**Kick-off: oil-free piston vacuum pump**

Builders of pick-up tools, packaging machines, analysers and small medical devices need dry rough vacuum where oil mist would spoil the work. We will make a small mains-driven piston vacuum pump for them, to be built into their machines. It never gets oil. Plan for 20,000 a year. It is a middle-priced product: cost matters, but not at the expense of steady vacuum.

**Performance**
- At least 80 L/min of free air, and at least 95 kPa below atmosphere with the inlet shut.
- 220 V, 50 Hz, single phase, at most 400 W input, continuous duty.
- No louder than 60 dB(A) at 1 m.

**Fit**
- Room for the complete pump: 340 mm long, 150 mm wide, 210 mm high, loose supply leads apart.
- At most 7 kg.
- Four M5 rubber mounts on a 147 x 83 mm pattern.
- G1/4 connections to ISO 228 for the inlet hose and the exhaust.
- The host machine has the switch, fuse and terminals, and takes three flying leads, one of them earth. It vents the vacuum line before every start.

**Surroundings and safety**
- Room air, -5 to 40 °C.
- Class B insulation, a 1,500 V insulation test, and protection against overheating that resets itself.
- A 12 mm test finger must not reach anything moving or live.
- Anything that sticks out must stand a 100 N push by hand.

**Service**
- Wearing parts must be replaceable with the pump still on its mounts.
- Any exhaust filter must open by hand for monthly washing.

The designer's answer:

**What the brief comes to**

A four-pole motor on 50 Hz runs at about 1,400 rpm. 80 L/min then needs 57 cm³ a turn with perfect filling, so I aim well above that. A vacuum of 95 kPa leaves 63 mbar. Air trapped at the top of the stroke expands again, so dead space must stay under 63 / 1,013 = 6% of the swept volume, before any leakage.

**1. Two cylinders, working in parallel**

Bore 60 and stroke 14 give 39.6 cm³ each, or 79 cm³ a turn: 111 L/min swept at 1,400 rpm.
- One cylinder of the same stroke would need a bore of 85. Its pull would be 5,660 mm² x 0.095 MPa = 540 N, with nothing opposite to balance it. Each 60 mm piston takes 270 N.
- Two cylinders in series would reach a deeper vacuum, but only the first would draw air: 55 L/min, which is too little.

**2. The motor goes in the middle**

A shaft out of both ends carries one crank each, 180° apart. Both cylinders at one end would put the outer crank 85 mm, a flange's width, further out: thirteen times the bending on the shaft end, or a third bearing.

The crank load acts only 7 mm beyond the step down to the 12 mm shaft end: 270 N x 7 mm / 168 mm³ = 11 MPa. The shaft is C45. Two sealed 6202 bearings carry it, and a wave washer preloads them with 60 N to keep them quiet.

A two-pole motor could be smaller, but cups and reeds would cycle twice as often, with more wear and noise.

**3. A piston that rocks, with no wrist pin**

A wrist pin needs a greased bearing next to the hot head and a guided skirt. Instead, piston and rod are one piece, and a filled PTFE cup both guides and seals. With 7 mm throw and 73.5 mm from eye to cup, the tilt is asin(7 / 73.5) = 5.5°.

The cup is a flat 0.8 mm washer that the sleeve folds down. It tries to spring flat, so it follows its own wear. Its lip points down, and crankcase air spreads it during suction. The sleeve is hard-anodised 6061, polished inside.

**4. Dead space sets the top of the piston**

- Top clearance is 0.2 mm, set by a shim of 0.05 to 0.4 mm under the cup. This spares tight tolerances on rod and case.
- Near the top the tilted rim rises about 0.5 mm above its top-centre height. A flat crown would hit the plate, so it slopes down 0.5 mm from a radius of 10 mm. The least gap is about 0.14 mm.
- The inlet reed's screw hangs 1.15 mm below the plate. A 1.2 mm well in the crown clears it.

I estimate 1.9 cm³ of dead space per cylinder, 4.8%.

**5. The eccentric decides the rod bearing**

The 12 mm shaft and 7 mm throw need a journal radius over 6 + 7 = 13 mm. A 25 mm bearing bore would break into the shaft hole. A 6006, with 30 mm bore, leaves 2 mm of wall. The eccentric's counterweight balances the rod's big end.

**6. Valves and heads**

Each plate has two 0.15 mm reeds of 301 spring strip. At 7° lift a reed stands 1.8 mm off the centre of its port. For the 7 mm inlet port the slit is π x 7 x 1.8 = 40 mm², about the port's own 38 mm². A restraint stops the exhaust reed. The shaft turns so that the side of the crown under the inlet reed falls first.

A wall in each head parts inlet from exhaust. One tube joins the inlet chambers and another the exhaust chambers. Turned half round, the same head casting serves the other end.

The silencer screws into the left head's end. On top of a head it would reach about 230 mm, over the limit of 210. Its body is die-cast, at extra cost, because it hangs on a hollow thread: 100 N at its far end gives 6,500 N mm / 105 mm³ = 62 MPa at the thread root. The notch can double that to 124 MPa, beyond the 110 MPa or so of damp PA6-GF30 but below the yield point of A380, about 160 MPa.

**7. A motor that fits between the cases**

The stator is 95 mm across and 65 mm long, with 24 slots; the rotor has 22 bars, skewed by one slot for quiet running. Compressing 79 cm³ a turn takes at most about 3.5 J, when the inlet is near a third of atmospheric pressure: 3.5 / 2π = 0.56 N m on average. I allow 1 N m with friction. One piston's peak is 270 N x 7 mm = 1.9 N m, which the rotor's inertia carries.

The auxiliary winding runs through a permanent 8 µF capacitor, with no starting switch to wear. Starting torque is modest, which suits a line that the host has vented. When the protector resets, though, the pump restarts unasked, perhaps against vacuum; that is still open.

The cage is A380, the alloy of our other die castings. It conducts worse than pure rotor aluminium and costs some speed: I expect about 1,380 rpm under load.

**8. Cooling air and wires share the cases**

A fan at each end draws air over bearings, sleeve and windings, and out of side slots. The tower leaves about 3 mm round the sleeve for it. In the left case a cast baffle keeps the leads away from the rod. The capacitor sits behind the left tower, in the open.

The test finger's tip is 4 mm thick and 8 mm wide, and grows thicker behind. Through a 7 mm slot it would reach 6 mm deep, to the end turns, and varnish is no guard. The slots there are 5 mm wide at the outside, which stops the tip about 3 mm deep, inside the wall, but leaves them a third less area. The round side holes are 7.5 mm: an M6 set screw passes, and the tip enters only 2.5 mm. The right case has no cord entry, as an unused one would admit the tip.

**Processes at 20,000 a year**

- Die casting, then machining of the working faces: crankcases, heads, valve plates, rods, retainers, silencer body. It needs draft, even walls and stock on machined faces.
- Die casting into the stacked rotor core: the cage. The rotor is then ground and balanced.
- Winding: coils wound on formers and drawn into the slots, which must stay loosely filled.
- Stamping: stator and rotor sheets, reeds, keepers, restraints, shims. It needs round corners.
- Sintering: eccentrics, with one outline per level; the cross hole is drilled later.
- Turning: shaft, sleeves, transfer tubes, cups.
- Injection moulding: fans, guards, silencer cap, with walls near 2 mm and draft.
- Compression moulding: head gaskets. Die cutting: slot insulation and silencer pad.
- Bought: bearings, O-rings, screws, clips, capacitor, 130 °C protector, cord bushing.

**Order of assembly**

1. Shrink the rotor on the shaft; press on the main bearings.
2. Line and wind the stator; lace protector and leads to the end turns; varnish.
3. Build each piston with its bearing and eccentric. Lower it into its tower and push the sleeve over the cup through a split cone.
4. Close both cases over the stator, drawing the leads out. Align the feet on a flat plate; tighten four tie bolts, then the eccentrics' set screws through the side holes.
5. Fit bushing, earth, fans, clips and guards.
6. Gauge the top clearance; change the shim if needed.
7. Lay on the valve plates, lower the heads with their tubes, and tighten crosswise.
8. Add silencer and capacitor; test earth, insulation, flow and vacuum.

**Check against the brief**

| Target | Verdict |
|---|---|
| 80 L/min | To be tested; estimate 95 |
| 95 kPa below atmosphere | To be tested; estimate 47 mbar left, before leakage |
| 400 W, continuous | To be tested; rated at 350 W |
| 60 dB(A) | To be tested |
| 340 x 150 x 210 mm | Met: 306.5 x 135 x 188, with silencer and capacitor |
| 7 kg | Not shown: about 6.7 kg leaves only 0.3 kg, and the capacitor's cradle comes on top. The pieces' weights have to be added up with it, and the first pump weighed |
| Mounts, G1/4 | Met: 6 mm holes on 147 x 83; both ports G1/4 |
| Three leads, one earth | Met |
| -5 to 40 °C, class B, 1,500 V | To be tested |
| Self-resetting protection | To be tested with the rotor held: 130 °C protector on the end turns |
| 12 mm finger | To be tested: by the sizes in section 8, the tip stops short of the end turns at the barrel's slots, and of the cranks at the round side holes |
| 100 N push | Guard and silencer to be tested; missed for the capacitor: 100 N x 53 mm = 5.3 N m can turn it round its one clip screw or twist the clip's thin band, so it needs a stiff cradle on two screws. The cradle's shape and the second screw's place have to be worked out, clear of the plug and leads under the capacitor |
| Wearing parts, filter | Met for cups, sleeves, reeds and seals, reached from above with the heads off, and for the filter, as the silencer cap unscrews; missed for the bearings, which need the pump stripped. To ask the buyer: may they be changed on the bench? |
| Middle price | Not costed |

Weak spots, of which I accept the second and fourth; the others stay open:
- The narrow slots over the end turns cost cooling air, so the windings run warmer. If they exceed class B's limit in continuous duty at 40 °C, the case needs more slots of the same width.
- The A380 cage costs speed.
- The pump may not start against vacuum if the host fails to vent, or when the protector resets. Its starting torque has to be worked out against the 1.9 N m peak; if it falls short, the motor or capacitor must change, or the buyer be asked whether the host can vent after a trip.
- The 0.14 mm crown gap depends on gauging every pump.

Not yet in the model that follows:
- Capacitor cradle: it holds up release.
- Bearings: the buyer's answer is needed before release.

design.py (build123d, millimetres) builds the pieces and their assembly, and ends with product, the parts list, where each made piece names the folder of its shop programs. Its other words: bodies: what moves as one, the first standing still; joins: how the copies of a body hold; joints: a tree, each at 0 in the pose drawn; flexible: thin and springy; loops: pins that close a linkage; order: each copy with the way it comes from, and how far; show: about six seconds of the product at work; along: threaded on before the wire is fixed; bends: pressed aside as the other moves; in_place: wound, tied or threaded where it sits; limbs: a latch, tab or flap that bends as part of its piece; yearly: how many are made in a year; spec: the ratings, loads, sizes and flows of such a product; harnesses: wires and cables with their ends, holds and runs, cut to length. Part 1 of 2:

FILE: design.py
"""Oil-free twin-head rocking-piston vacuum pump: 220 V, 350 W, 80 L/min, -95 kPa."""
import math
from functools import cache

from build123d import *


# Layout. Motor and crankcase sizes count from the middle of the shaft, x outboard.
AXIS_Z, CYL_X = 51, 73.5
BORE, THROW, ROD_L = 60, 7, 73.5  # 79 cm3 a turn
STOCK, DRAFT = 0.5, 1.5  # on the die castings
G14, G14_PITCH, G14_DRILL = 13.157, 1.337, 11.8  # ISO 228 G1/4

# Crankcase
BARREL_R, RIM_R, RIM_X, RIM_L, BARREL_END = 49.5, 49, 29.5, 3.5, 117
ROOM_R, ROOM_MOUTH_R, ROOM_RIM_R = 45.5, 46.8, 46.4
TOWER_R, TOWER_IN_R, SPINE_W, SPINE_R = 40.5, 37.5, 5, 42
DECK, FLANGE_T, FLANGE_BEVEL, FLANGE_R, FLANGE_SWEEP = 84.5, 5.3, 3, 42.5, 180
SCREW_XY, EAR_R = 33, 6
SHELF, SHELF_R, SHELF_W = 58, 31, 4  # four ribs carry the sleeve
WEB_X, WEB_T, SPOKE_W, SPOKES = 58.5, 7, 5.5, (30, 150, 210, 270, 330)
HUB_R, HUB_X, HUB_FLOOR, HUB_END, HUB_LIP_D = 22, 49.5, 61, 65.3, 27
BAFFLE_X, BAFFLE_T, BAFFLE_SPOKES = 63.8, 1.8, (150, 210, 270)  # the wall between the leads and the left rod
DUCT_X, DUCT_R, DUCT_RAMP = 57, (26.5, 40), 3  # the floor of the leads' way over those spokes, 7 from the end turns
LEAD_IN = 0.5  # chamfer at the mouths of close fits
TIE_Y, TIE_Z, TIE_L, LUG_R, LUG_X, LUG_END = 44.7, 33, 84, 5.3, 34.5, 42
FOOT_Y, FOOT_HOLE, FOOT_W, FOOT_T, FOOT_END = 41.5, 6, 20, 8.5, 52
CATCH_X, CATCH_L, CATCH_W, CATCH_H = 110.8, 5.7, 5.4, 0.9
BARREL_VENTS = [(40, 0, 42, 4.5), (48, 20.5, 29, 4.5), (48, -22.5, 34, 4.5), (67.3, 19.5, 21, 5)]  # x, z, length, width: a test finger's tip stops inside the wall
TOWER_VENTS = [(-13.3, 51, 19.5, 6.5), (0, 49, 22, 6.5), (13.3, 51, 19.5, 6.5)]
CROSS_VENT_Z, CROSS_VENT_L, CROSS_VENT_W = 70.5, 36, 6.5
KEY_X, SIDE_HOLE, LOW_HOLE_Z = 87, 7.5, -30  # the holes pass an M6 set screw, but no fingertip
CORD_X, CORD_HOLE, CORD_FLATS, CORD_SEAT, CORD_WALL = 57, 12, 10.8, 47.4, 2.4  # for the bushing
EARTH_X, EARTH_SEAT, CLIP_X, CLIP_Z, CLIP_SEAT, CLIP_TAP_L = 74.5, 53, 66, 37.5, 46, 13  # bosses at the back for earth and capacitor

# Motor
STATOR_D, STACK_L = 95, 65
STATOR_BORE, SLOTS, TOOTH_W, SLOT_R, SLOT_ARC_R, SLOT_MOUTH = 54, 24, 3.4, 28.3, 37.5, 2
AUX_R, PHASE_R, COIL_END_R, COIL_END_X = 28.7, 34.9, 43.5, 50
LINER_T, CUFF, PAPER_T, PAPER_WINDOW, WEDGE_W, WEDGE_T = 0.2, 3, 0.35, 4, 3.6, 0.35  # class B insulation
AIR_GAP, BARS, BAR_R, ROTOR_TOOTH_W, RING_R, RING_T, SKEW = 0.35, 22, (17, 24.1), 3.5, (15.5, 26), 6.5, 360 / SLOTS
MAIN_BEARING, MAIN_X = (15, 35, 11, 21.4), 50.5  # 6202: bore, outside, width, inner ring
WAVE_H, WAVE_FREE = 1.7, 3.8  # the wave washer's fitted and free height: 60 N
ROD_BEARING = (30, 55, 13, 38)  # 6006
ROTOR_BORE, ROTOR_STOCK, ROTOR_SEAT_X, SHOULDER_D, END_D, END_X, SHAFT_END = 20, 0.1, 34, 19.4, 12, 66.5, 114
FLAT_X, FLAT_Y, CLIP_GROOVE_X, CLIP_GROOVE_D, CLIP_GROOVE_W = 82, 5, 111, 11.5, 1.1  # DIN 471
PRESS, BEARING_FIT, EYE_PRESS, FAN_PRESS, SLIP = 0.04, 0.006, 0.03, 0.1, 0.03  # journals k5, rod eye N7

# Crank and piston
COLLAR_D, WEIGHT_X, WEIGHT_END, WEIGHT_R, WEIGHT_W, WEIGHT_TOP = 36, 82, 93, 38, 58, -8
EYE_R, EYE_LIP_D, EYE_LIP_T, ROD_WEB_T, DISC_R, DISC_T, SEAT_R = 31.5, 50, 1, 4, 28.8, 2, 1
CUP_T, CUP_BEND, CUP_LIP, CUP_HOLE, CUP_SPREAD = 0.8, 2, 3.5, 44, 0.3
SHIM_D, SHIM_T = 2 * (DISC_R - SEAT_R), 0.2  # chosen by gauge from 0.05 to 0.4, in steps of 0.05, for a top clearance of 0.2
RETAINER_D, RETAINER_T, CROWN_R, CROWN_DROP, WELL_D, WELL_L = 58.8, 1.8, 10, 0.5, 14, 1.2
PILOT_D, PILOT_L, BOSS_D, BOSS_L, BOSS_PLAY = 43.8, 2.8, 16, 7.2, 0.6
PISTON_TAP_L, PISTON_DRILL_L = 13, 15.5
SLEEVE_D, SLEEVE_LEAD = 68, 2
FAN_R, FAN_HUB_R, FAN_BOSS_R, FAN_H, FAN_WALL, FAN_GRIP, BLADES, BLADE_SPAN, BLADE_PITCH, BLADE_T = 43.5, 17, 8.2, 16, 2, 6, 7, 42, 24, 1.6

# Valve plate and head
PLATE_T, HEAD_SCREW_HOLE = 5.5, 5.5
PIN_AT, PIN_D, PIN_L, PIN_HOLE, PIN_DEPTH = (33, 26.8), 2, 10, 2.5, 2.8  # keys the plate to case and head
SEAL_R, SEAL_W, SEAL_DEPTH, SEAL_CORD = 32.8, 2.6, 1.55, 2  # O-ring 62 x 2, stretched on to the groove's inner wall
REED_T, REED_W, REED_L, REED_SEAT, REED_CLAMP, REED_LIFT, INLET_PORT, EXHAUST_PORT = 0.15, 10, 19, 0.3, 4, 7, 7, 6
EXHAUST_SCREW, RESTRAINT_T, RESTRAINT_L, REED_HOLE, KEEPER_T = (-15, 17), 1, 19, 3.2, 0.5
BASE_T, EAR_T, DOME_R, TOP_R, TOP_Z, DOME_BLEND, HEAD_WALL = 5, 6, 41.5, 30, 24, 3, 3.2
PORT_Z, GALLERY_Y, GALLERY_R, GALLERY_END, SIDE_BOSS_R, SIDE_BOSS_END = 13.5, 17.5, 10, 42, 10.3, 43
PORT_MOUTH, BLIND_L, BOSS_STOCK = 13.6, 4, 0.6  # the right head's side port is blind
RIB_PITCH, RIB_W, RIB_TOP, RIB_LENGTHS, RIB_FIELD = 7.7, 2.4, 26, (38, 62, 58, 58, 58, 62, 38), 20
CHAMBER_R, DIVIDER_X, DIVIDER_Y, DIVIDER_BEND, DIVIDER_W = 35.5, -14, 6, 8, 5
GASKET_R, GROOVE_W, GROOVE_DEPTH, GASKET_W, GASKET_H = 39, 2.5, 1.5, 1.5, 2
NIB_D, NIB_H, NIBS = 2.7, 1, 12  # they hold the gasket upright in its groove
TUBE_D, TUBE_BORE, SOCKET_L, PORT_TAP_L, PORT_DRILL_L = 14, 9, 7, 19, 21.5  # bore and depths
PORT_CORE_D, PORT_CORE_L = 11, 6.5
TUBE_FLOAT, TUBE_PLAY, TUBE_GROOVE_D, TUBE_GROOVE_W, TUBE_GROOVE_AT = 0.3, 0.1, 11.6, 2, 2.8  # O-ring 11.5 x 1.5
TUBE_L = 2 * (CYL_X - GALLERY_END + SOCKET_L - TUBE_FLOAT)

# Fan guard, from the barrel's end outward
GUARD_R, GUARD_RIM_H, GRILLE_R, GRILLE_Z, GRILLE_EDGE_Z, GRILLE_TOP, GUARD_HUB_R = 50.5, 3, 42, 3, 6, 9, 14.5
GUARD_SPOKES, GUARD_RINGS, GRILLE_BAR, GUARD_WALL = 11, (21.5, 28, 35), 1.6, 2
GUARD_RIB_H = 2.8  # spokes and hub reach this far behind the rings
TAB_R, TAB_L, TAB_W, TAB_TIP_R, TAB_PLAY, TAB_LEAD = 49.6, 11, 25, 7.5, 0.3, 1

# Silencer, from its seat outward
STEM_L, STEM_BORE, NECK_D, DRUM_Z, DRUM_R, BAND_Z, BAND_END, BAND_R, CAP_END, SHELL = 10, 8, 18, 16.5, 28, 36.5, 48.5, 33.5, 65, 2
BACK_T, PAD_T, PAD_ROOM, PAD_D = 3, 8, 5.5, 58
CAP_THREAD, CAP_PITCH = 63, 1.5
SPOUT_W, SPOUT_H, OUTLET_Z, OUTLET_L, OUTLET_W = 14, 1, 56, 9, 9

# Bought parts
CAPACITOR_D, CAPACITOR_L, CAPACITOR_X = 35, 70, -13
CLIP_W, CLIP_T, CLIP_REACH = 15, 1, 25
PROTECTOR, PROTECTOR_ANGLE = (7, 4, 16), -60
TERMINAL_T, LOCK_WASHER_T = 0.8, 0.9  # under the earth screw

# Wiring
LINE_AMPS, MAIN_AMPS, AUX_AMPS = 1.7, 1.1, 0.95
SHEATH_D, SHEATH_START, SHEATH_END, GRIP_Y, GRIP_L = 6, 37, 64, 45, 9.6  # four leads in one sheath, through the bushing
LEAD_D, LACED_D, LACING_Y, LACING_Z = 2.2, 4.6, 30, 12  # one lead and three, laced to the end turns below and above the cord entry
COMMON_ANGLE, NEUTRAL_ANGLE, AUX_ANGLE, JOINT_WALL, COIL_TAIL_D, COIL_TAIL_L = -110, 58, 66, 0.8, 1, 22  # joints on the end turns, between the spokes
CAN_LEAD_D, CAN_LEAD_ANGLE, CAN_TIE_AT, PLUG_AT, PLUG_LIFT = 2.6, 250, 8, 36, 6  # along the capacitor, from its potted end
EARTH_TURN = -40  # the earth lead leaves toward the stator, clear of the foot's bolt
SUPPLY_TIE_X = 12  # two ties on the lower rear tie bolt
SUPPLY_D, SUPPLY_END = 5.2, (-60, 95)

BOTTOM = (Align.CENTER, Align.CENTER, Align.MIN)
TOP = (Align.CENTER, Align.CENTER, Align.MAX)
HEAD_SCREWS = [(x, y) for x in (-SCREW_XY, SCREW_XY) for y in (-SCREW_XY, SCREW_XY)]
GALLERY_ENDS = [((x, 0), y) for x in (-1, 1) for y in (-GALLERY_Y, GALLERY_Y)]
MAIN_R, LINER_L = PHASE_R + PAPER_T, STACK_L + 2 * CUFF
SLOT_ROUND = SLOT_ARC_R * math.sin(math.pi / SLOTS) - TOOTH_W / 2


def slope(length, angle=DRAFT):
    return length * math.tan(math.radians(angle))


def turned(points, axis=Axis.Z):
    """A solid of revolution: points are (r, z) about Z, or (x, r) about X; a third number rounds that corner."""
    with BuildPart() as body:
        with BuildSketch(Plane.XZ) as section:
            Polygon(*(point[:2] for point in points), align=None)
            for *corner, radius in (point for point in points if len(point) == 3):
                fillet(section.vertices().sort_by_distance(corner)[0], radius)
        revolve(axis=axis)
    return body.part


def sector(inner, outer, angles):
    """The part of a ring from the first of the angles to the last."""
    with BuildSketch() as fan:
        Polygon((0, 0), *(tuple(Vector(3 * outer, 0).rotate(Axis.Z, a))[:2] for a in angles), align=None)
        Circle(outer, mode=Mode.INTERSECT)
        Circle(inner, mode=Mode.SUBTRACT)
    return fan.sketch


def side_wall(side):
    """A sketch plane outside the crankcase, on its +y or -y side, whose axes are x and z."""
    return Plane.XZ.offset(-side * (BARREL_R + 1))


# ---------------------------------------------------------------- crankcase
@cache
def barrel_rooms():
    """The motor's room and the crank's room, which meet in the bearing web."""
    motor = turned([(RIM_X - STOCK, 0), (RIM_X - STOCK, ROOM_RIM_R), (WEB_X, ROOM_R), (WEB_X, 0)], Axis.X)
    crank = turned([(WEB_X, 0), (WEB_X, ROOM_R), (BARREL_END, ROOM_MOUTH_R), (BARREL_END, 0)], Axis.X)
    return motor, crank


@cache
def tower_room():
    with BuildPart() as room:
        with BuildSketch(Plane.XY.offset(DECK + STOCK)) as mouth:
            with Locations((CYL_X, 0)):
                Circle(TOWER_IN_R)
                with PolarLocations(SHELF_R + 1, 4, 45):
                    RectangleRounded(10, SHELF_W - 1, 1, align=(Align.MIN, Align.CENTER), mode=Mode.SUBTRACT)
            fillet(mouth.vertices().filter_by(lambda v: math.hypot(v.X - CYL_X, v.Y) > TOWER_IN_R - 0.1), 2.2)
        extrude(amount=-(DECK - 20), taper=1.2)
    return room.part


def rim_step():
    """The barrel steps down toward the stator, except under the tower."""
    with BuildPart() as step:
        add(turned([(0, RIM_R), (RIM_X + RIM_L, RIM_R), (RIM_X + RIM_L + 1, BARREL_R + 0.5), (0, BARREL_R + 0.5)], Axis.X))
        with Locations((CYL_X, 0)):
            Cylinder(TOWER_R + 1.6, DECK, align=BOTTOM, mode=Mode.SUBTRACT)
    return step.part


def deck_flange():
    low = DECK - FLANGE_T - FLANGE_BEVEL
    with BuildPart() as flange:
        with BuildSketch(Plane.XY.offset(DECK + STOCK)) as square:
            Circle(2 * FLANGE_R)
            for way in ((1, 0), (-1, 0), (0, 1), (0, -1)):  # its sides bulge
                with Locations(Vector(way) * (FLANGE_SWEEP - FLANGE_R)):
                    Circle(FLANGE_SWEEP, mode=Mode.INTERSECT)
            fillet(square.vertices().filter_by(lambda v: min(abs(v.X), abs(v.Y)) > 1), EAR_R)
        extrude(amount=low - DECK - STOCK)
        chamfer(flange.edges().group_by(Axis.Z)[0], FLANGE_BEVEL)
        add(turned([(TOWER_R - 1, low), (2 * TOWER_R, low), (2 * TOWER_R, low + slope(TOWER_R, 4))]), mode=Mode.SUBTRACT)
    return flange.part


def tie_lugs():
    with BuildPart() as lugs:
        with BuildSketch(Plane.YZ.offset(LUG_X - 1)):
            with Locations((TIE_Y, TIE_Z)):
                Circle(LUG_R)
            Polygon((20, TIE_Z + LUG_R + 1.5), (20, 20), (TIE_Y + 1, 19), align=None)
            make_hull()
        extrude(amount=LUG_END - LUG_X + 2)
        split(bisect_by=Plane((LUG_X, TIE_Y, 0), z_dir=(1, -slope(1), 0)))
        split(bisect_by=Plane((LUG_END, TIE_Y, 0), z_dir=(-1, -slope(1, 0.6), 0)))  # little draft under the bolt's head
        mirror(about=Plane.XY)
        mirror(about=Plane.XZ)
    return lugs.part


@cache
def bearing_web():
    with BuildPart() as web:
        with BuildSketch(Plane.YZ.offset(WEB_X)):
            for angle in SPOKES:
                Rectangle(ROOM_R + 1.5, SPOKE_W, rotation=angle, align=(Align.MIN, Align.CENTER))
            Circle(HUB_R - 2)
        extrude(amount=WEB_T / 2, both=True, taper=4)
        seat = MAIN_BEARING[1] / 2 - 0.3
        add(turned([(HUB_X, 0), (HUB_X, HUB_R - 0.5), (WEB_X, HUB_R), (HUB_END, HUB_R - 0.5), (HUB_END, 0)], Axis.X))
        add(turned([(HUB_X, 0), (HUB_X, seat), (HUB_FLOOR, seat - 0.5, 1), (HUB_FLOOR, HUB_LIP_D / 2), (HUB_END, HUB_LIP_D / 2 + 0.2), (HUB_END, 0)], Axis.X), mode=Mode.SUBTRACT)
    return web.part


@cache
def lead_room():
    """The openings between three spokes, as far as the baffle."""
    with BuildPart() as room:
        with BuildSketch(Plane.YZ.offset(WEB_X)):
            add(sector(HUB_R, ROOM_R, BAFFLE_SPOKES))
            for angle in BAFFLE_SPOKES:
                Rectangle(2 * ROOM_R, SPOKE_W, rotation=angle, align=(Align.MIN, Align.CENTER), mode=Mode.SUBTRACT)
        extrude(amount=BAFFLE_X - WEB_X, dir=(1, 0, 0), taper=2)
    return room.part


def baffle():
    """Shuts the web behind the cord entry, so that no lead can reach the rod."""
    first, middle, last = BAFFLE_SPOKES
    with BuildPart() as wall:
        with BuildSketch(Plane.YZ.offset(WEB_X)):
            add(sector(HUB_R - 2, ROOM_R + 0.6, (first - 3, middle, last + 3)))
        extrude(amount=BAFFLE_X + BAFFLE_T - WEB_X, dir=(1, 0, 0), taper=2)
        add(lead_room(), mode=Mode.SUBTRACT)
    return wall.part


def lead_duct():
    """Notches the spokes that the baffle backs, so that the case closes over the laced leads without touching them."""
    (first, middle, last), (inner, outer) = BAFFLE_SPOKES, DUCT_R
    with BuildPart() as duct:
        with BuildSketch(Plane.YZ):
            add(sector(HUB_R, ROOM_R, (first - 15, middle, last + 15)))
        extrude(amount=WEB_X, dir=(1, 0, 0))
        add(turned([(DUCT_X - DUCT_RAMP, inner - DUCT_RAMP), (DUCT_X - DUCT_RAMP, outer + DUCT_RAMP), (DUCT_X, outer, 2), (DUCT_X, inner, 2)], Axis.X), mode=Mode.INTERSECT)
    return duct.part


@cache
def foot_pockets():
    """Hollows under the feet keep the wall even."""
    with BuildPart() as pockets:
        with BuildSketch(Plane.XY.offset(-AXIS_Z - STOCK)):
            with Locations((CYL_X, -24), (CYL_X, 24)):
                RectangleRounded(FOOT_W - 6, 23, 3)
        extrude(amount=FOOT_T - 2.5, taper=4)
        with Locations(Rot(0, 90, 0)):
            Cylinder(BARREL_R - 0.3, 2 * BARREL_END, mode=Mode.SUBTRACT)
    return pockets.part


@cache
def crankcase_casting(front):
    """front: the side in y that has the upright vents, +1 on the left case and -1 on the right."""
    with BuildPart() as case:
        with Locations(Plane.YZ.offset(RIM_X - STOCK)):
            Cylinder(BARREL_R, BARREL_END - RIM_X + STOCK, align=BOTTOM)
        with Locations((CYL_X, 0, 0)):
            Cylinder(TOWER_R, DECK - 1, align=BOTTOM)
        fillet(case.edges().filter_by(GeomType.BSPLINE), 1.5)
        add(rim_step(), mode=Mode.SUBTRACT)
        with BuildSketch(Plane.XY.offset(ROOM_R)):  # a spine at each end of the tower
            with Locations((CYL_X, 0)):
                RectangleRounded(2 * SPINE_R, SPINE_W, 1)
        extrude(amount=DECK - ROOM_R - 1)
        with Locations((CYL_X, 0)):
            add(deck_flange())
        add(tie_lugs())
        with BuildPart(mode=Mode.PRIVATE) as foot:
            with BuildSketch(Plane.XZ):
                with Locations((CYL_X, -AXIS_Z + FOOT_T / 2)):
                    Rectangle(FOOT_W + 1.5, FOOT_T + 3)
            extrude(amount=FOOT_END, taper=1)
            fillet(foot.edges().group_by(Axis.Y)[0].filter_by(lambda e: e.bounding_box().size.Z > 1), 7)
            with BuildSketch(Plane.YZ.offset(CYL_X - FOOT_W / 2), Plane.YZ.offset(CYL_X + FOOT_W / 2 - 2)):  # gussets
                Polygon((-39, FOOT_T - AXIS_Z), (-34, FOOT_T - AXIS_Z + 9), (-24, FOOT_T - AXIS_Z), align=None)
            extrude(amount=2)
            with BuildSketch(Plane.YZ.offset(CYL_X)):  # the blend between them
                Polygon((-33, FOOT_T - AXIS_Z), (-31, FOOT_T - AXIS_Z + 5), (-24, FOOT_T - AXIS_Z), align=None)
            extrude(amount=FOOT_W / 2 - 1, both=True)
            with BuildSketch(Plane.XY.offset(-CATCH_W / 2)):  # the catch for the guard's tab, with its lead-in
                Polygon((CATCH_X, 1 - BARREL_R), (CATCH_X, -BARREL_R - CATCH_H), (CATCH_X + 2, -BARREL_R - CATCH_H), (CATCH_X + CATCH_L, -BARREL_R - 0.05), (CATCH_X + CATCH_L, 1 - BARREL_R), align=None)
            extrude(amount=CATCH_W)
            mirror(about=Plane.XZ)
        add(foot.part)
        split(bisect_by=Plane.XY.offset(-AXIS_Z - STOCK))
        if front > 0:
            with BuildSketch(side_wall(-1).offset(CLIP_SEAT - BARREL_R - 1)):  # boss for the capacitor's clip
                with Locations((CLIP_X, CLIP_Z)):
                    Circle(6)
            extrude(amount=-12, taper=-2)
            with BuildSketch(Plane.XZ.offset(EARTH_SEAT + STOCK)):  # and for the earth screw
                with Locations((EARTH_X, 0)):
                    Circle(5)
            extrude(amount=-6, taper=-3)
        for side in (1, -1):
            with BuildSketch(side_wall(side)):
                for x, z, length, width in BARREL_VENTS:
                    with Locations((x, z)):
                        SlotOverall(length + 0.5, width + 0.5, rotation=90)
                with Locations((CYL_X, LOW_HOLE_Z)):
                    Circle(SIDE_HOLE / 2 + 0.3)
                if max(side, front) > 0:
                    with Locations((KEY_X, 0)):  # for the key of the set screw
                        Circle(SIDE_HOLE / 2)
                if side == front:
                    for x, z, length, width in TOWER_VENTS:
                        with Locations((CYL_X + x, z)):
                            SlotOverall(length + 0.5, width + 0.5, rotation=90)
                else:
                    with Locations((CYL_X, CROSS_VENT_Z - 3)):
                        RectangleRounded(15, 11, 2.5)
                with Locations((CYL_X, CROSS_VENT_Z)):
                    SlotOverall(CROSS_VENT_L + 0.5, CROSS_VENT_W + 0.5)
            extrude(amount=side * 29, taper=DRAFT, mode=Mode.SUBTRACT)
        add([*barrel_rooms(), tower_room(), foot_pockets()], mode=Mode.SUBTRACT)
        add(bearing_web())
        if front > 0:
            add(baffle())
            add(lead_duct(), mode=Mode.SUBTRACT)
            with BuildSketch(side_wall(-1)):  # cord entry with two flats, in a flat seat
                with Locations((CORD_X, 0)):
                    Circle(CORD_HOLE / 2)
                    Rectangle(CORD_HOLE + 1, CORD_FLATS, mode=Mode.INTERSECT)
            extrude(amount=-8, mode=Mode.SUBTRACT)
            with BuildSketch(side_wall(-1)):
                with Locations((CORD_X, 0)):
                    Circle(8)
            extrude(amount=CORD_SEAT - BARREL_R - 1, taper=5, mode=Mode.SUBTRACT)
    return case.part


def seat_floor(front):
    """The left case is bored deeper, for the wave washer."""
    return MAIN_X + MAIN_BEARING[2] + (WAVE_H if front > 0 else 0)


def deck_pin(front):
    """The pin's hole from the cylinder's axis; the left case is turned half round, and its plate is not."""
    return -front * PIN_AT[0], -front * PIN_AT[1]


def make_crankcase(front):
    with BuildPart() as case:
        add(crankcase_casting(front))
        with Locations((RIM_X, 0, -AXIS_Z)):  # rim, deck and soles are faced
            Box(BARREL_END, 3 * BARREL_R, AXIS_Z + DECK, align=(Align.MIN, Align.CENTER, Align.MIN), mode=Mode.INTERSECT)
        with Locations(Plane.YZ):
            Cylinder(STATOR_D / 2 + SLIP / 2, STACK_L / 2, align=BOTTOM, mode=Mode.SUBTRACT)
            Cylinder(MAIN_BEARING[1] / 2, seat_floor(front), align=BOTTOM, mode=Mode.SUBTRACT)
        for x, r in ((RIM_X, STATOR_D / 2 + SLIP / 2), (HUB_X, MAIN_BEARING[1] / 2)):
            with Locations(Plane.YZ.offset(x)):
                Cone(r + LEAD_IN, r - LEAD_IN, 2 * LEAD_IN, align=BOTTOM, mode=Mode.SUBTRACT)
        with Locations(Plane.YZ.offset(LUG_END)):
            with Locations((TIE_Y, TIE_Z), (TIE_Y, -TIE_Z)):
                Hole(4.5 / 2, LUG_END - LUG_X + 1)
            with Locations((-TIE_Y, TIE_Z), (-TIE_Y, -TIE_Z)):
                Hole(4 / 2, LUG_END - LUG_X + 1)  # M4
        with Locations((CYL_X, 0, DECK)):
            Hole(SLEEVE_D / 2 + 0.05, DECK - SHELF)
            with Locations(*HEAD_SCREWS):
                Hole(5 / 2, FLANGE_T + FLANGE_BEVEL + 1)  # M5
            with Locations(deck_pin(front)):
                Hole(PIN_HOLE / 2, PIN_DEPTH)
        with Locations((CYL_X, -FOOT_Y, -AXIS_Z), (CYL_X, FOOT_Y, -AXIS_Z)):
            Cylinder(FOOT_HOLE / 2, FOOT_T + 2, align=BOTTOM, mode=Mode.SUBTRACT)
        if front > 0:
            with Locations(Plane.XZ.offset(EARTH_SEAT) * Pos(EARTH_X, 0)):
                Cylinder(6, 1, align=BOTTOM, mode=Mode.SUBTRACT)  # faced, and kept free of paint
                Hole(4 / 2, EARTH_SEAT - ROOM_R + 1)  # M4
            with Locations(Plane.XZ.offset(CLIP_SEAT) * Pos(CLIP_X, CLIP_Z)):
                Hole(5 / 2, CLIP_TAP_L)  # M5
    return case.part


# ---------------------------------------------------------------- motor
@cache
def slot_outline(inset=0.0):
    """One stator slot along +x, between parallel teeth, with a round bottom."""
    half = math.pi / SLOTS
    width = lambda r: r * math.tan(half) - (TOOTH_W / 2 + inset) / math.cos(half)
    near, far = SLOT_R + inset, SLOT_ARC_R - (SLOT_ROUND - inset) * math.sin(half)
    with BuildSketch() as slot:
        Polygon((near, -width(near)), (far, -width(far)), (far, width(far)), (near, width(near)), align=None)
        with Locations((SLOT_ARC_R, 0)):
            Circle(SLOT_ROUND - inset)
    return slot.sketch


def make_stator_core(stock=0.0):
    with BuildPart() as core:
        with BuildSketch():
            Circle(STATOR_D / 2 + stock)
            Circle(STATOR_BORE / 2, mode=Mode.SUBTRACT)
            with PolarLocations(0, SLOTS):
                add(slot_outline(), mode=Mode.SUBTRACT)
            with PolarLocations(STATOR_BORE / 2, SLOTS):
                Rectangle(4, SLOT_MOUTH, mode=Mode.SUBTRACT)
        extrude(amount=STACK_L / 2, both=True)
    return core.part


def make_slot_liner():
    """A folded film, open toward the bore; its cuffs stand out of the stack."""
    with BuildPart() as liner:
        with BuildSketch():
            add(slot_outline())
            add(slot_outline(LINER_T), mode=Mode.SUBTRACT)
            with Locations((SLOT_R, 0)):
                Rectangle(2 * LINER_T, 2 * WEDGE_W, mode=Mode.SUBTRACT)
        extrude(amount=LINER_L / 2, both=True)
    return liner.part


def make_slot_wedge():
    with BuildPart() as wedge:  # shuts the slot's mouth over the wires
        Box(LINER_L, WEDGE_W, WEDGE_T, align=BOTTOM)
    return wedge.part


def make_phase_paper():
    """A ladder of film between the two windings: its rungs lie in the slots and its rails between the end turns."""
    with BuildPart() as paper:
        Cylinder(MAIN_R, 2 * COIL_END_X)
        Cylinder(PHASE_R, 2 * COIL_END_X, mode=Mode.SUBTRACT)
        with PolarLocations(PHASE_R, SLOTS, 180 / SLOTS):
            Box(2, PAPER_WINDOW, LINER_L, mode=Mode.SUBTRACT)
    return paper.part


def make_winding(inner, outer):
    with BuildPart() as winding:
        add(turned([(inner, -COIL_END_X, 2), (outer, -COIL_END_X, 2), (outer, COIL_END_X, 2), (inner, COIL_END_X, 2)]))
        with BuildSketch():
            Circle(STATOR_D / 2)
            with PolarLocations(0, SLOTS):
                add(slot_outline(LINER_T), mode=Mode.SUBTRACT)
        extrude(amount=LINER_L / 2, both=True, mode=Mode.SUBTRACT)
    return winding.part


def make_main_winding():
    return make_winding(MAIN_R, COIL_END_R)


def make_auxiliary_winding():
    return make_winding(AUX_R, PHASE_R)


def bar_outline():
    """One rotor slot along +x, between parallel teeth."""
    half = math.pi / BARS
    with BuildSketch() as bar:
        for r in BAR_R:
            with Locations((r, 0)):
                Circle(r * math.sin(half) - ROTOR_TOOTH_W / 2)
        flank = [Vector(r * math.cos(half), -ROTOR_TOOTH_W / 2).rotate(Axis.Z, 180 / BARS) for r in BAR_R]
        Polygon(*[(p.X, -p.Y) for p in flank], *[(p.X, p.Y) for p in reversed(flank)], align=None)
    return bar.sketch


@cache
def rotor_bars():
    """Skewed by one stator slot, for an even, quiet run."""
    bar = Solid.extrude_linear_with_rotation(Pos(0, 0, -STACK_L / 2) * bar_outline().face(), (0, 0, 0), (0, 0, STACK_L), SKEW)
    return [at * bar for at in PolarLocations(0, BARS).locations]


def make_rotor_core(stock=0.0):
    with BuildPart() as core:
        Cylinder(STATOR_BORE / 2 - AIR_GAP + stock, STACK_L)
        Hole(ROTOR_BORE / 2 - stock)
        add(rotor_bars(), mode=Mode.SUBTRACT)
    return core.part


def make_rotor_cage():
    inner, outer = RING_R
    with BuildPart() as cage:
        add(turned([(inner, STACK_L / 2), (outer, STACK_L / 2), (outer - 0.3, STACK_L / 2 + RING_T), (inner + 0.6, STACK_L / 2 + RING_T)]))
        mirror(about=Plane.XY)
        add(rotor_bars())
    return cage.part


def shaft_steps():
    """Diameters from the end inward, each with the x at which it starts."""
    return [(END_D - SLIP, SHAFT_END), (MAIN_BEARING[0] + BEARING_FIT, END_X), (SHOULDER_D, MAIN_X), (ROTOR_BORE + PRESS, ROTOR_SEAT_X)]


def make_shaft():
    with BuildPart() as shaft:
        with Locations(Plane.YZ):
            for d, x in shaft_steps():
                Cylinder(d / 2, x, align=BOTTOM)
        circles = shaft.edges().filter_by(GeomType.CIRCLE).group_by(Axis.X)
        chamfer([circles[-1][0], circles[-2].sort_by(SortBy.RADIUS)[-1]], LEAD_IN)
        with Locations(Plane.YZ.offset(ROTOR_SEAT_X)):  # lead-in for the rotor
            Cone((ROTOR_BORE + PRESS) / 2, SHOULDER_D / 2, 3 * LEAD_IN, align=BOTTOM)
        add(turned([(CLIP_GROOVE_X, CLIP_GROOVE_D / 2), (CLIP_GROOVE_X, END_D), (CLIP_GROOVE_X + CLIP_GROOVE_W, END_D), (CLIP_GROOVE_X + CLIP_GROOVE_W, CLIP_GROOVE_D / 2)], Axis.X), mode=Mode.SUBTRACT)
        with Locations((FLAT_X, FLAT_Y, 0)):  # for the set screw and the fan
            Box(SHAFT_END, END_D, END_D, align=(Align.MIN, Align.MIN, Align.CENTER), mode=Mode.SUBTRACT)
        mirror(about=Plane.YZ)
    return shaft.part


# ---------------------------------------------------------------- crank and piston
@cache
def weight_outline():
    with BuildSketch() as outline:
        Circle(WEIGHT_R)
        with Locations((0, WEIGHT_TOP)):
            Rectangle(WEIGHT_W, WEIGHT_R, align=(Align.CENTER, Align.MAX), mode=Mode.INTERSECT)
        with Locations((0, THROW)):
            Circle(COLLAR_D / 2)
            Rectangle(COLLAR_D, 20, align=(Align.CENTER, Align.MAX))
        fillet(outline.vertices().filter_by(lambda v: v.Y < 0), 2.5)
    return outline.sketch


def make_eccentric():
    with BuildPart() as eccentric:
        with BuildSketch(Plane.YZ.offset(WEIGHT_X)):
            add(weight_outline())
        extrude(amount=WEIGHT_END - WEIGHT_X)
        journal, collar = (ROD_BEARING[0] + BEARING_FIT) / 2, CYL_X + ROD_BEARING[2] / 2
        with Locations((0, 0, THROW)):
            add(turned([(END_X, 0), (END_X, journal - 0.4), (END_X + 0.4, journal), (collar, journal), (collar, COLLAR_D / 2 - 0.5), (WEIGHT_X, COLLAR_D / 2 - 0.5), (WEIGHT_X, 0)], Axis.X))
        with Locations(Plane.YZ):
            Hole(END_D / 2, SHAFT_END)
        with Locations(Plane.YZ.offset(END_X)):
            Cone((END_D + LEAD_IN) / 2, (END_D - LEAD_IN) / 2, LEAD_IN, align=BOTTOM, mode=Mode.SUBTRACT)
        with Locations((KEY_X, 0, 0)):
            Cylinder(6 / 2, COLLAR_D, rotation=(-90, 0, 0), align=BOTTOM, mode=Mode.SUBTRACT)  # M6
    return eccentric.part


CUP_TOP = ROD_L + CUP_BEND  # heights count from the middle of the eye
ROD_TOP = CUP_TOP - CUP_T - SHIM_T
PILOT_FLOOR, BOSS_FLOOR = CUP_TOP - PILOT_L - BOSS_PLAY, CUP_TOP - BOSS_L - BOSS_PLAY
CROWN = CUP_TOP + RETAINER_T
ROD_CORE = [(0, ROD_TOP + STOCK), (PILOT_D / 2 - 0.3, ROD_TOP + STOCK), (PILOT_D / 2 - 0.5, PILOT_FLOOR), (BOSS_D / 2, BOSS_FLOOR), (1.9, BOSS_FLOOR), (1.6, BOSS_FLOOR - 9, 1), (0, BOSS_FLOOR - 9)]
EYE_CORE = [(-ROD_BEARING[2] / 2, 0), (-ROD_BEARING[2] / 2, ROD_BEARING[1] / 2 - 0.3), (ROD_BEARING[2] / 2 - STOCK, ROD_BEARING[1] / 2 - 0.8), (ROD_BEARING[2] / 2 - STOCK, 0)]


@cache
def rod_casting():
    """The piston is a bowl, which falls away behind the cup's lip; the eye has a shoulder on its outboard side."""
    half, lip, under = ROD_BEARING[2] / 2, ROD_BEARING[2] / 2 + EYE_LIP_T, BOSS_FLOOR - 0.5
    with BuildPart() as rod:
        with BuildSketch(Plane.YZ):
            Polygon((-13, EYE_R - 3), (13, EYE_R - 3), (9, 50), (20, under + 2), (-20, under + 2), (-9, 50), align=None)
        extrude(amount=ROD_WEB_T / 2, both=True, taper=3)
        add(turned([(0, EYE_R - 2), (4.5, EYE_R - 2), (4.8, under - 6, 4), (PILOT_D / 2 + 2, under + 1.5, 4), (DISC_R + 0.4, ROD_TOP - DISC_T), (DISC_R + 0.4, ROD_TOP + STOCK), (0, ROD_TOP + STOCK)]))
        add(turned(ROD_CORE), mode=Mode.SUBTRACT)
        add(turned([(-half, 0), (-half, EYE_R - 0.25), (0, EYE_R), (lip, EYE_R - 0.25), (lip, EYE_LIP_D / 2 + 0.1), (half - STOCK, EYE_LIP_D / 2), (half - STOCK, 0)], Axis.X))
        add(turned(EYE_CORE, Axis.X), mode=Mode.SUBTRACT)
    return rod.part


def make_piston_rod():
    half, eye = ROD_BEARING[2] / 2, (ROD_BEARING[1] - EYE_PRESS) / 2
    with BuildPart() as rod:
        add(rod_casting())
        add(turned([(0, ROD_TOP), (DISC_R, ROD_TOP, SEAT_R), (DISC_R, ROD_TOP - DISC_T - 1), (BORE, ROD_TOP - DISC_T - 1), (BORE, CROWN), (0, CROWN)]), mode=Mode.SUBTRACT)  # curved seat under the cup's bend
        add(turned([(-half, 0), (-half, eye + LEAD_IN), (LEAD_IN - half, eye), (half, eye), (half, 0)], Axis.X), mode=Mode.SUBTRACT)
        with Locations((0, 0, PILOT_FLOOR)):
            Cylinder(PILOT_D / 2 + 0.05, PILOT_L + 1, align=BOTTOM, mode=Mode.SUBTRACT)
        with Locations((0, 0, BOSS_FLOOR)):
            add(turned([(0, 0), (2.5, 0), (2.5, -PISTON_TAP_L), (2.1, -PISTON_TAP_L), (2.1, -PISTON_DRILL_L), (0, -PISTON_DRILL_L - 0.76)]), mode=Mode.SUBTRACT)  # M5
    return rod.part


def make_cup():
    """A flat washer, folded down as the sleeve is pushed over it. Its lip springs outward and follows wear; it is drawn into the bore."""
    r, flare = BORE / 2, BORE / 2 + CUP_SPREAD
    return turned([(CUP_HOLE / 2, CUP_BEND), (r, CUP_BEND, CUP_BEND), (r, -0.5), (flare, -CUP_LIP),
                   (flare - CUP_T, -CUP_LIP), (r - CUP_T, -0.5), (r - CUP_T, CUP_BEND - CUP_T, CUP_BEND - CUP_T), (CUP_HOLE / 2, CUP_BEND - CUP_T)])


def make_piston_shim():
    return make_ring(CUP_HOLE, SHIM_D, SHIM_T)


def retainer_profile(stock=0.0):
    """It bears on the cup alone, so that the screw's whole 3 kN clamp the cup."""
    r, pilot, well = RETAINER_D / 2, PILOT_D / 2, RETAINER_T - WELL_L
    return [(2.75, -BOSS_L), (BOSS_D / 2, -BOSS_L), (pilot + stock / 2, -PILOT_L), (pilot + stock, -stock), (r + stock, -stock), (r + stock / 2, RETAINER_T - CROWN_DROP + stock), (CROWN_R, RETAINER_T + stock),
            (WELL_D / 2 + stock, RETAINER_T + stock), (5.8, well), (5.6, well), (2.9, well - 2.7)]  # a well for the inlet reed's screw; countersunk for ISO 10642 M5


def make_cup_retainer():
    return turned(retainer_profile())


def make_sleeve():
    r, h = BORE / 2, DECK - SHELF
    return turned([(r + 0.7, 0), (SLEEVE_D / 2 - 0.4, 0), (SLEEVE_D / 2, 0.4), (SLEEVE_D / 2, h), (r, h), (r, SLEEVE_LEAD)])


def blade_sector(span=BLADE_SPAN, r=FAN_R):
    """The plan of one fan blade, along +x."""
    with BuildSketch() as blade:
        add(sector(FAN_HUB_R - 1, r, (-span / 2, span / 2)))
        fillet(blade.vertices().group_by(Axis.X)[-1], 3)
    return blade.sketch


FAN_L = CLIP_GROOVE_X - WEIGHT_END - 0.3
FAN_ROOM = [(0, 0), (FAN_HUB_R - FAN_WALL + 0.1, 0), (FAN_HUB_R - FAN_WALL + 0.1, FAN_L - FAN_H), (FAN_HUB_R - FAN_WALL - 0.3, FAN_L - FAN_WALL, 1), (0, FAN_L - FAN_WALL)]


def make_fan(hand):
    """Axial fan; the two are of opposite hands, so that both draw air inward."""
    with BuildPart() as fan:
        with BuildPart(mode=Mode.PRIVATE) as blade:
            extrude(blade_sector(), amount=FAN_L, dir=(0, 0, 1))
            with Locations(Location((0, 0, FAN_L - FAN_H / 2), (hand * BLADE_PITCH, 0, 0))):
                Box(3 * FAN_R, 3 * FAN_R, BLADE_T, mode=Mode.INTERSECT)
        with PolarLocations(0, BLADES):
            add(blade.part)
        add(turned([(0, FAN_L - FAN_H), (FAN_HUB_R + 0.2, FAN_L - FAN_H), (FAN_HUB_R + 0.4, FAN_L - FAN_H / 2), (FAN_HUB_R - 0.1, FAN_L), (0, FAN_L)]))
        add(turned(FAN_ROOM), mode=Mode.SUBTRACT)
        Cone(FAN_BOSS_R - 0.3, FAN_BOSS_R, FAN_L - 1, align=BOTTOM)
        with BuildSketch(Plane.XY.offset(FAN_L / 2)) as bore:
            Circle((END_D - SLIP - FAN_PRESS) / 2)
            with Locations((0, FLAT_Y - FAN_PRESS / 2)):
                Rectangle(END_D, END_D, align=(Align.CENTER, Align.MIN), mode=Mode.SUBTRACT)
        extrude(amount=FAN_GRIP / 2, both=True, mode=Mode.SUBTRACT)  # a press fit: straight in the middle, and easing to the shaft's size at both ends
        for way in (1, -1):
            extrude(Pos(0, 0, way * FAN_GRIP / 2) * bore.sketch, amount=FAN_L / 2, dir=(0, 0, way), taper=-0.55, mode=Mode.SUBTRACT)
        Cone(END_D / 2 + LEAD_IN / 2, FLAT_Y - LEAD_IN / 2, 3 * LEAD_IN, align=BOTTOM, mode=Mode.SUBTRACT)
    return fan.part


# ---------------------------------------------------------------- valves and heads
@cache
def head_outline():
    with BuildSketch() as outline:
        Circle(FLANGE_R)
        for angle in (45, -45):
            SlotCenterToCenter(2 * math.sqrt(2) * SCREW_XY, 2 * EAR_R, rotation=angle)
        fillet(outline.vertices().filter_by(lambda v: abs(math.hypot(v.X, v.Y) - FLANGE_R) < 0.01), 4)
    return outline.sketch


INLET_REED = Location((0, 0, REED_SEAT), (180, 0, 90))  # under the plate, at the front: the side of the crown that falls first
EXHAUST_REED = Pos(*EXHAUST_SCREW, PLATE_T - REED_SEAT)


def plate_casting():
    with BuildPart() as plate:
        with BuildSketch(Plane.XY.offset(-STOCK)):
            add(head_outline())
        extrude(amount=PLATE_T + 2 * STOCK, taper=2)
    return plate.part


def make_valve_plate():
    with BuildPart() as plate:
        add(plate_casting())
        Box(3 * FLANGE_R, 3 * FLANGE_R, PLATE_T, align=BOTTOM, mode=Mode.INTERSECT)
        with Locations(*HEAD_SCREWS):
            Hole(HEAD_SCREW_HOLE / 2, PLATE_T)
        with Locations(PIN_AT):
            Hole(PIN_D / 2, PLATE_T)
        with BuildSketch():
            Circle(SEAL_R + SEAL_W / 2)
            Circle(SEAL_R - SEAL_W / 2, mode=Mode.SUBTRACT)
        extrude(amount=SEAL_DEPTH, mode=Mode.SUBTRACT)
        for seat, port in ((INLET_REED, INLET_PORT), (EXHAUST_REED, EXHAUST_PORT)):
            with BuildSketch(Plane(seat)):  # a shallow pocket keeps the reed from turning
                SlotCenterPoint((REED_L / 2, 0), (0, 0), REED_W + 0.4)
            extrude(amount=REED_SEAT, mode=Mode.SUBTRACT)
            with Locations(seat):
                Hole(3 / 2, PLATE_T)  # M3
            with Locations(seat * Pos(REED_L, 0)):
                Hole(port / 2, PLATE_T)
    return plate.part


def make_reed():
    with BuildPart() as reed:
        with BuildSketch():
            SlotCenterPoint((REED_L / 2, 0), (0, 0), REED_W)
            Circle(REED_HOLE / 2, mode=Mode.SUBTRACT)
        extrude(amount=REED_T)
    return reed.part


def make_reed_keeper():
    """As wide as the inlet reed, which bends over its straight edge."""
    with BuildPart() as keeper:
        with BuildSketch() as outline:
            Circle(REED_W / 2)
            Rectangle(REED_W, REED_W, align=(Align.MIN, Align.CENTER), mode=Mode.SUBTRACT)
            Rectangle(REED_CLAMP, REED_W, align=(Align.MIN, Align.CENTER))
            fillet(outline.vertices().group_by(Axis.X)[-1], KEEPER_T)
            Circle(REED_HOLE / 2, mode=Mode.SUBTRACT)
        extrude(amount=KEEPER_T)
    return keeper.part


def make_reed_restraint():
    """Bent up behind the screw; it limits the exhaust reed's lift."""
    with BuildPart() as restraint:
        with BuildSketch():
            Circle(REED_W / 2 - 0.5)
            Rectangle(REED_CLAMP, REED_W - 1, align=(Align.MIN, Align.CENTER))
            Circle(REED_HOLE / 2, mode=Mode.SUBTRACT)
        extrude(amount=RESTRAINT_T)
        root = restraint.faces().sort_by(Axis.X)[-1]
        bend = Axis((REED_CLAMP, 0, 2 * RESTRAINT_T), (0, -1, 0))
        revolve(root, bend, REED_LIFT)
        with BuildSketch(Plane(Pos(REED_CLAMP, 0, 2 * RESTRAINT_T) * Rot(0, -REED_LIFT, 0)).offset(-2 * RESTRAINT_T)) as arm:
            Rectangle(RESTRAINT_L, REED_W - 1, align=(Align.MIN, Align.CENTER))
            fillet(arm.vertices().group_by(Axis.X)[-1], 3)
        extrude(amount=RESTRAINT_T)
    return restraint.part


def divider_ends(r):
    """Where the two legs of the wall between the chambers meet a circle."""
    return (math.sqrt(r**2 - DIVIDER_Y**2), DIVIDER_Y), (DIVIDER_X, -math.sqrt(r**2 - DIVIDER_X**2))


def divider(width, r):
    first, last = divider_ends(r)
    with BuildSketch() as wall:
        with BuildLine():
            FilletPolyline(first, (DIVIDER_X, DIVIDER_Y), last, radius=DIVIDER_BEND)
            offset(amount=width / 2)
        make_face()
    return wall.sketch


def gasket_outline(width):
    with BuildSketch() as outline:
        Circle(GASKET_R + width / 2)
        Circle(GASKET_R - width / 2, mode=Mode.SUBTRACT)
        add(divider(width, GASKET_R - 0.1))
    return outline.sketch


def arch(r, plane, length, places, lean):
    """A boss round a port, whose flanks run down to the head's face."""
    with BuildPart() as boss:
        with BuildSketch(plane):
            for y in places:
                with Locations((y, PORT_Z)):
                    Circle(r)
                waist = (r * math.cos(math.radians(lean)), PORT_Z + r * math.sin(math.radians(lean)))
                base = waist[0] + slope(waist[1] + STOCK, lean)
                Polygon((y - base, -STOCK), (y + base, -STOCK), (y + waist[0], waist[1]), (y - waist[0], waist[1]), align=None)
        extrude(amount=length, both=True)
    return boss.part


@cache
def head_chambers():
    """The two rooms on either side of the dividing wall."""
    roof = TOP_Z - HEAD_WALL
    with BuildPart() as rooms:
        add(turned([(0, -STOCK), (CHAMBER_R + 1, -STOCK), (CHAMBER_R + 1, 8), (TOP_R - 2, roof, 2), (0, roof)]))
        add(arch(GALLERY_R - HEAD_WALL, Plane.YZ, CHAMBER_R, (-GALLERY_Y, GALLERY_Y), 3))
        add(arch(SIDE_BOSS_R - HEAD_WALL - 0.3, Plane.XZ, CHAMBER_R + 2, (0,), 3))
        with Locations((0, 0, -STOCK)):
            Cone(CHAMBER_R, CHAMBER_R - slope(TOP_Z, 2.2), TOP_Z, align=BOTTOM, mode=Mode.INTERSECT)
        with BuildSketch(Plane.XY.offset(roof)):
            add(divider(DIVIDER_W + 2 * slope(roof, 2.2), GASKET_R))
        extrude(amount=-roof - STOCK, taper=2.2, mode=Mode.SUBTRACT)
    return rooms.part


def port_face(way, y):
    """The mouth of a port on a gallery's end (x) or on a side boss (y); z points out of it."""
    return Plane((way[0] * GALLERY_END, way[1] * SIDE_BOSS_END + y, PORT_Z), z_dir=(*way, 0))


def port_core(way, y):
    """The galleries' ends are cored blind, and drilled through only where they are used."""
    r = PORT_CORE_D / 2
    return port_face(way, y) * turned([(0, BORE), (r, BORE), (r, 1), (r - slope(PORT_CORE_L, 2), -PORT_CORE_L, 1), (0, -PORT_CORE_L)])

@cache
def head_casting():
    """One casting serves both ends; the right one is turned half round."""
    with BuildPart() as head:
        add(arch(GALLERY_R, Plane.YZ, GALLERY_END + 1, (-GALLERY_Y, GALLERY_Y), 2))
        add(arch(SIDE_BOSS_R, Plane.XZ, SIDE_BOSS_END + 1, (0,), 2))
        with BuildSketch(Plane.XY.offset(-STOCK)):
            Rectangle(2 * (GALLERY_END + BOSS_STOCK), 2 * (SIDE_BOSS_END + BOSS_STOCK))
        extrude(amount=TOP_Z + 1, taper=0.6, mode=Mode.INTERSECT)
        with BuildSketch(Plane.XY.offset(-STOCK)):
            add(head_outline())
        extrude(amount=BASE_T + STOCK, taper=2)
        with Locations(*[(x, y, BASE_T) for x, y in HEAD_SCREWS]):
            Cone(EAR_R - 0.4, EAR_R - 0.6, EAR_T - BASE_T, align=BOTTOM)
        add(turned([(0, BASE_T), (DOME_R, BASE_T), (TOP_R, TOP_Z, DOME_BLEND), (0, TOP_Z)]))
        with BuildSketch(Plane.XY.offset(TOP_Z - 3)):  # cooling ribs round a plain field
            for k, length in enumerate(RIB_LENGTHS):
                with Locations((0, (k - 3) * RIB_PITCH)):
                    SlotOverall(length, RIB_W + 0.8)
            Rectangle(RIB_FIELD, RIB_FIELD, mode=Mode.SUBTRACT)
        extrude(amount=RIB_TOP - TOP_Z + 3, taper=6)
        rough_groove = turned([(GASKET_R - 0.9, -STOCK), (GASKET_R + 0.9, -STOCK), (GASKET_R + 0.8, GROOVE_DEPTH - 0.4), (GASKET_R - 0.8, GROOVE_DEPTH - 0.4)])
        add([head_chambers(), rough_groove, *(port_core(*end) for end in GALLERY_ENDS)], mode=Mode.SUBTRACT)
    return head.part


def head_ports(left):
    """The ports' places, and whether each is open: the inlet in the left head's front boss, the outlet at its end, and a blind spare in the right head."""
    return [((0, -1), 0, True), ((-1, 0), -GALLERY_Y, True)] if left else [((0, 1), 0, False)]


def head_pin(left):
    return PIN_AT if left else (-PIN_AT[0], -PIN_AT[1])


def make_head(left):
    with BuildPart() as head:
        add(head_casting())
        split(bisect_by=Plane.XY)
        with Locations(*HEAD_SCREWS):
            Hole(HEAD_SCREW_HOLE / 2, EAR_T)
        with Locations(head_pin(left)):
            Hole(PIN_HOLE / 2, PIN_DEPTH)
        extrude(gasket_outline(GROOVE_W), amount=GROOVE_DEPTH, dir=(0, 0, 1), mode=Mode.SUBTRACT)
        with Locations(port_face((1, 0), -GALLERY_Y), port_face((1, 0), GALLERY_Y)):  # sockets for the tubes
            r = TUBE_D / 2
            add(turned([(0, 1), (r + slope(2, 30), 1), (r, -1), (r, -SOCKET_L), (TUBE_BORE / 2, -SOCKET_L), (TUBE_BORE / 2, -PORT_DRILL_L), (0, -PORT_DRILL_L)]), mode=Mode.SUBTRACT)
        for way, y, is_open in head_ports(left):
            split(bisect_by=port_face(way, y), keep=Keep.BOTTOM)  # the whole boss is faced: ISO 1179-1 asks for 20 across
            mouth, r, drill = PORT_MOUTH / 2, G14 / 2, G14_DRILL / 2
            tapped = [(r, r - mouth), (r, -PORT_TAP_L), (drill, -PORT_TAP_L), (drill, -PORT_DRILL_L), (0, -PORT_DRILL_L)]  # G1/4
            blind = [(drill, drill - mouth), (drill, -BLIND_L), (0, -BLIND_L - slope(drill, 20))]
            with Locations(port_face(way, y)):
                add(turned([(0, 0), (mouth, 0), *(tapped if is_open else blind)]), mode=Mode.SUBTRACT)
    return head.part


def make_head_gasket():
    with BuildPart() as gasket:  # stands proud of its groove by a quarter
        extrude(gasket_outline(GASKET_W), amount=GASKET_H, dir=(0, 0, 1))
        with BuildSketch(Plane.XY.offset(GASKET_H)):
            with PolarLocations(GASKET_R, NIBS):
                Circle(NIB_D / 2)
            with Locations(*[at for run in (2, 20) for at in ((run, DIVIDER_Y), (DIVIDER_X, -run - DIVIDER_BEND / 2))]):
                Circle(NIB_D / 2)
        extrude(amount=-NIB_H)
    return gasket.part


def make_transfer_tube():
    end, r, groove = TUBE_L / 2, (TUBE_D - TUBE_PLAY) / 2, TUBE_L / 2 - TUBE_GROOVE_AT
    near, far = groove - TUBE_GROOVE_W / 2, groove + TUBE_GROOVE_W / 2
    with BuildPart() as tube:
        add(turned([(0, TUBE_BORE / 2), (0, TUBE_D / 2), (end - SOCKET_L - 1, TUBE_D / 2), (end - SOCKET_L - 1, r), (near, r), (near, TUBE_GROOVE_D / 2), (far, TUBE_GROOVE_D / 2), (far, r),
                    (end - 0.8, r), (end, r - 0.4), (end, TUBE_BORE / 2)], Axis.X))
        mirror(about=Plane.YZ)
    return tube.part


# ---------------------------------------------------------------- guard and silencer
GUARD_ROOM = [(0, 0), (ROOM_MOUTH_R - 2, 0), (ROOM_MOUTH_R - 2.2, GRILLE_Z), (GUARD_HUB_R - GUARD_WALL, GRILLE_Z), (GUARD_HUB_R - GUARD_WALL - 0.2, GRILLE_TOP - 0.8 - GUARD_WALL, 0.8), (0, GRILLE_TOP - 0.8 - GUARD_WALL)]


@cache
def tab_windows():
    """Each tab's window runs out through the rim, so that the mould needs no slide."""
    with BuildPart() as windows:
        with BuildSketch(Plane.XY.offset(CATCH_X - BARREL_END - TAB_PLAY)):
            with Locations((TAB_R + 2, 0), (-TAB_R - 2, 0)):
                Rectangle(4.6, CATCH_W + 2 * TAB_PLAY)
        extrude(amount=TAB_L + GUARD_RIM_H, taper=-1)
    return windows.part
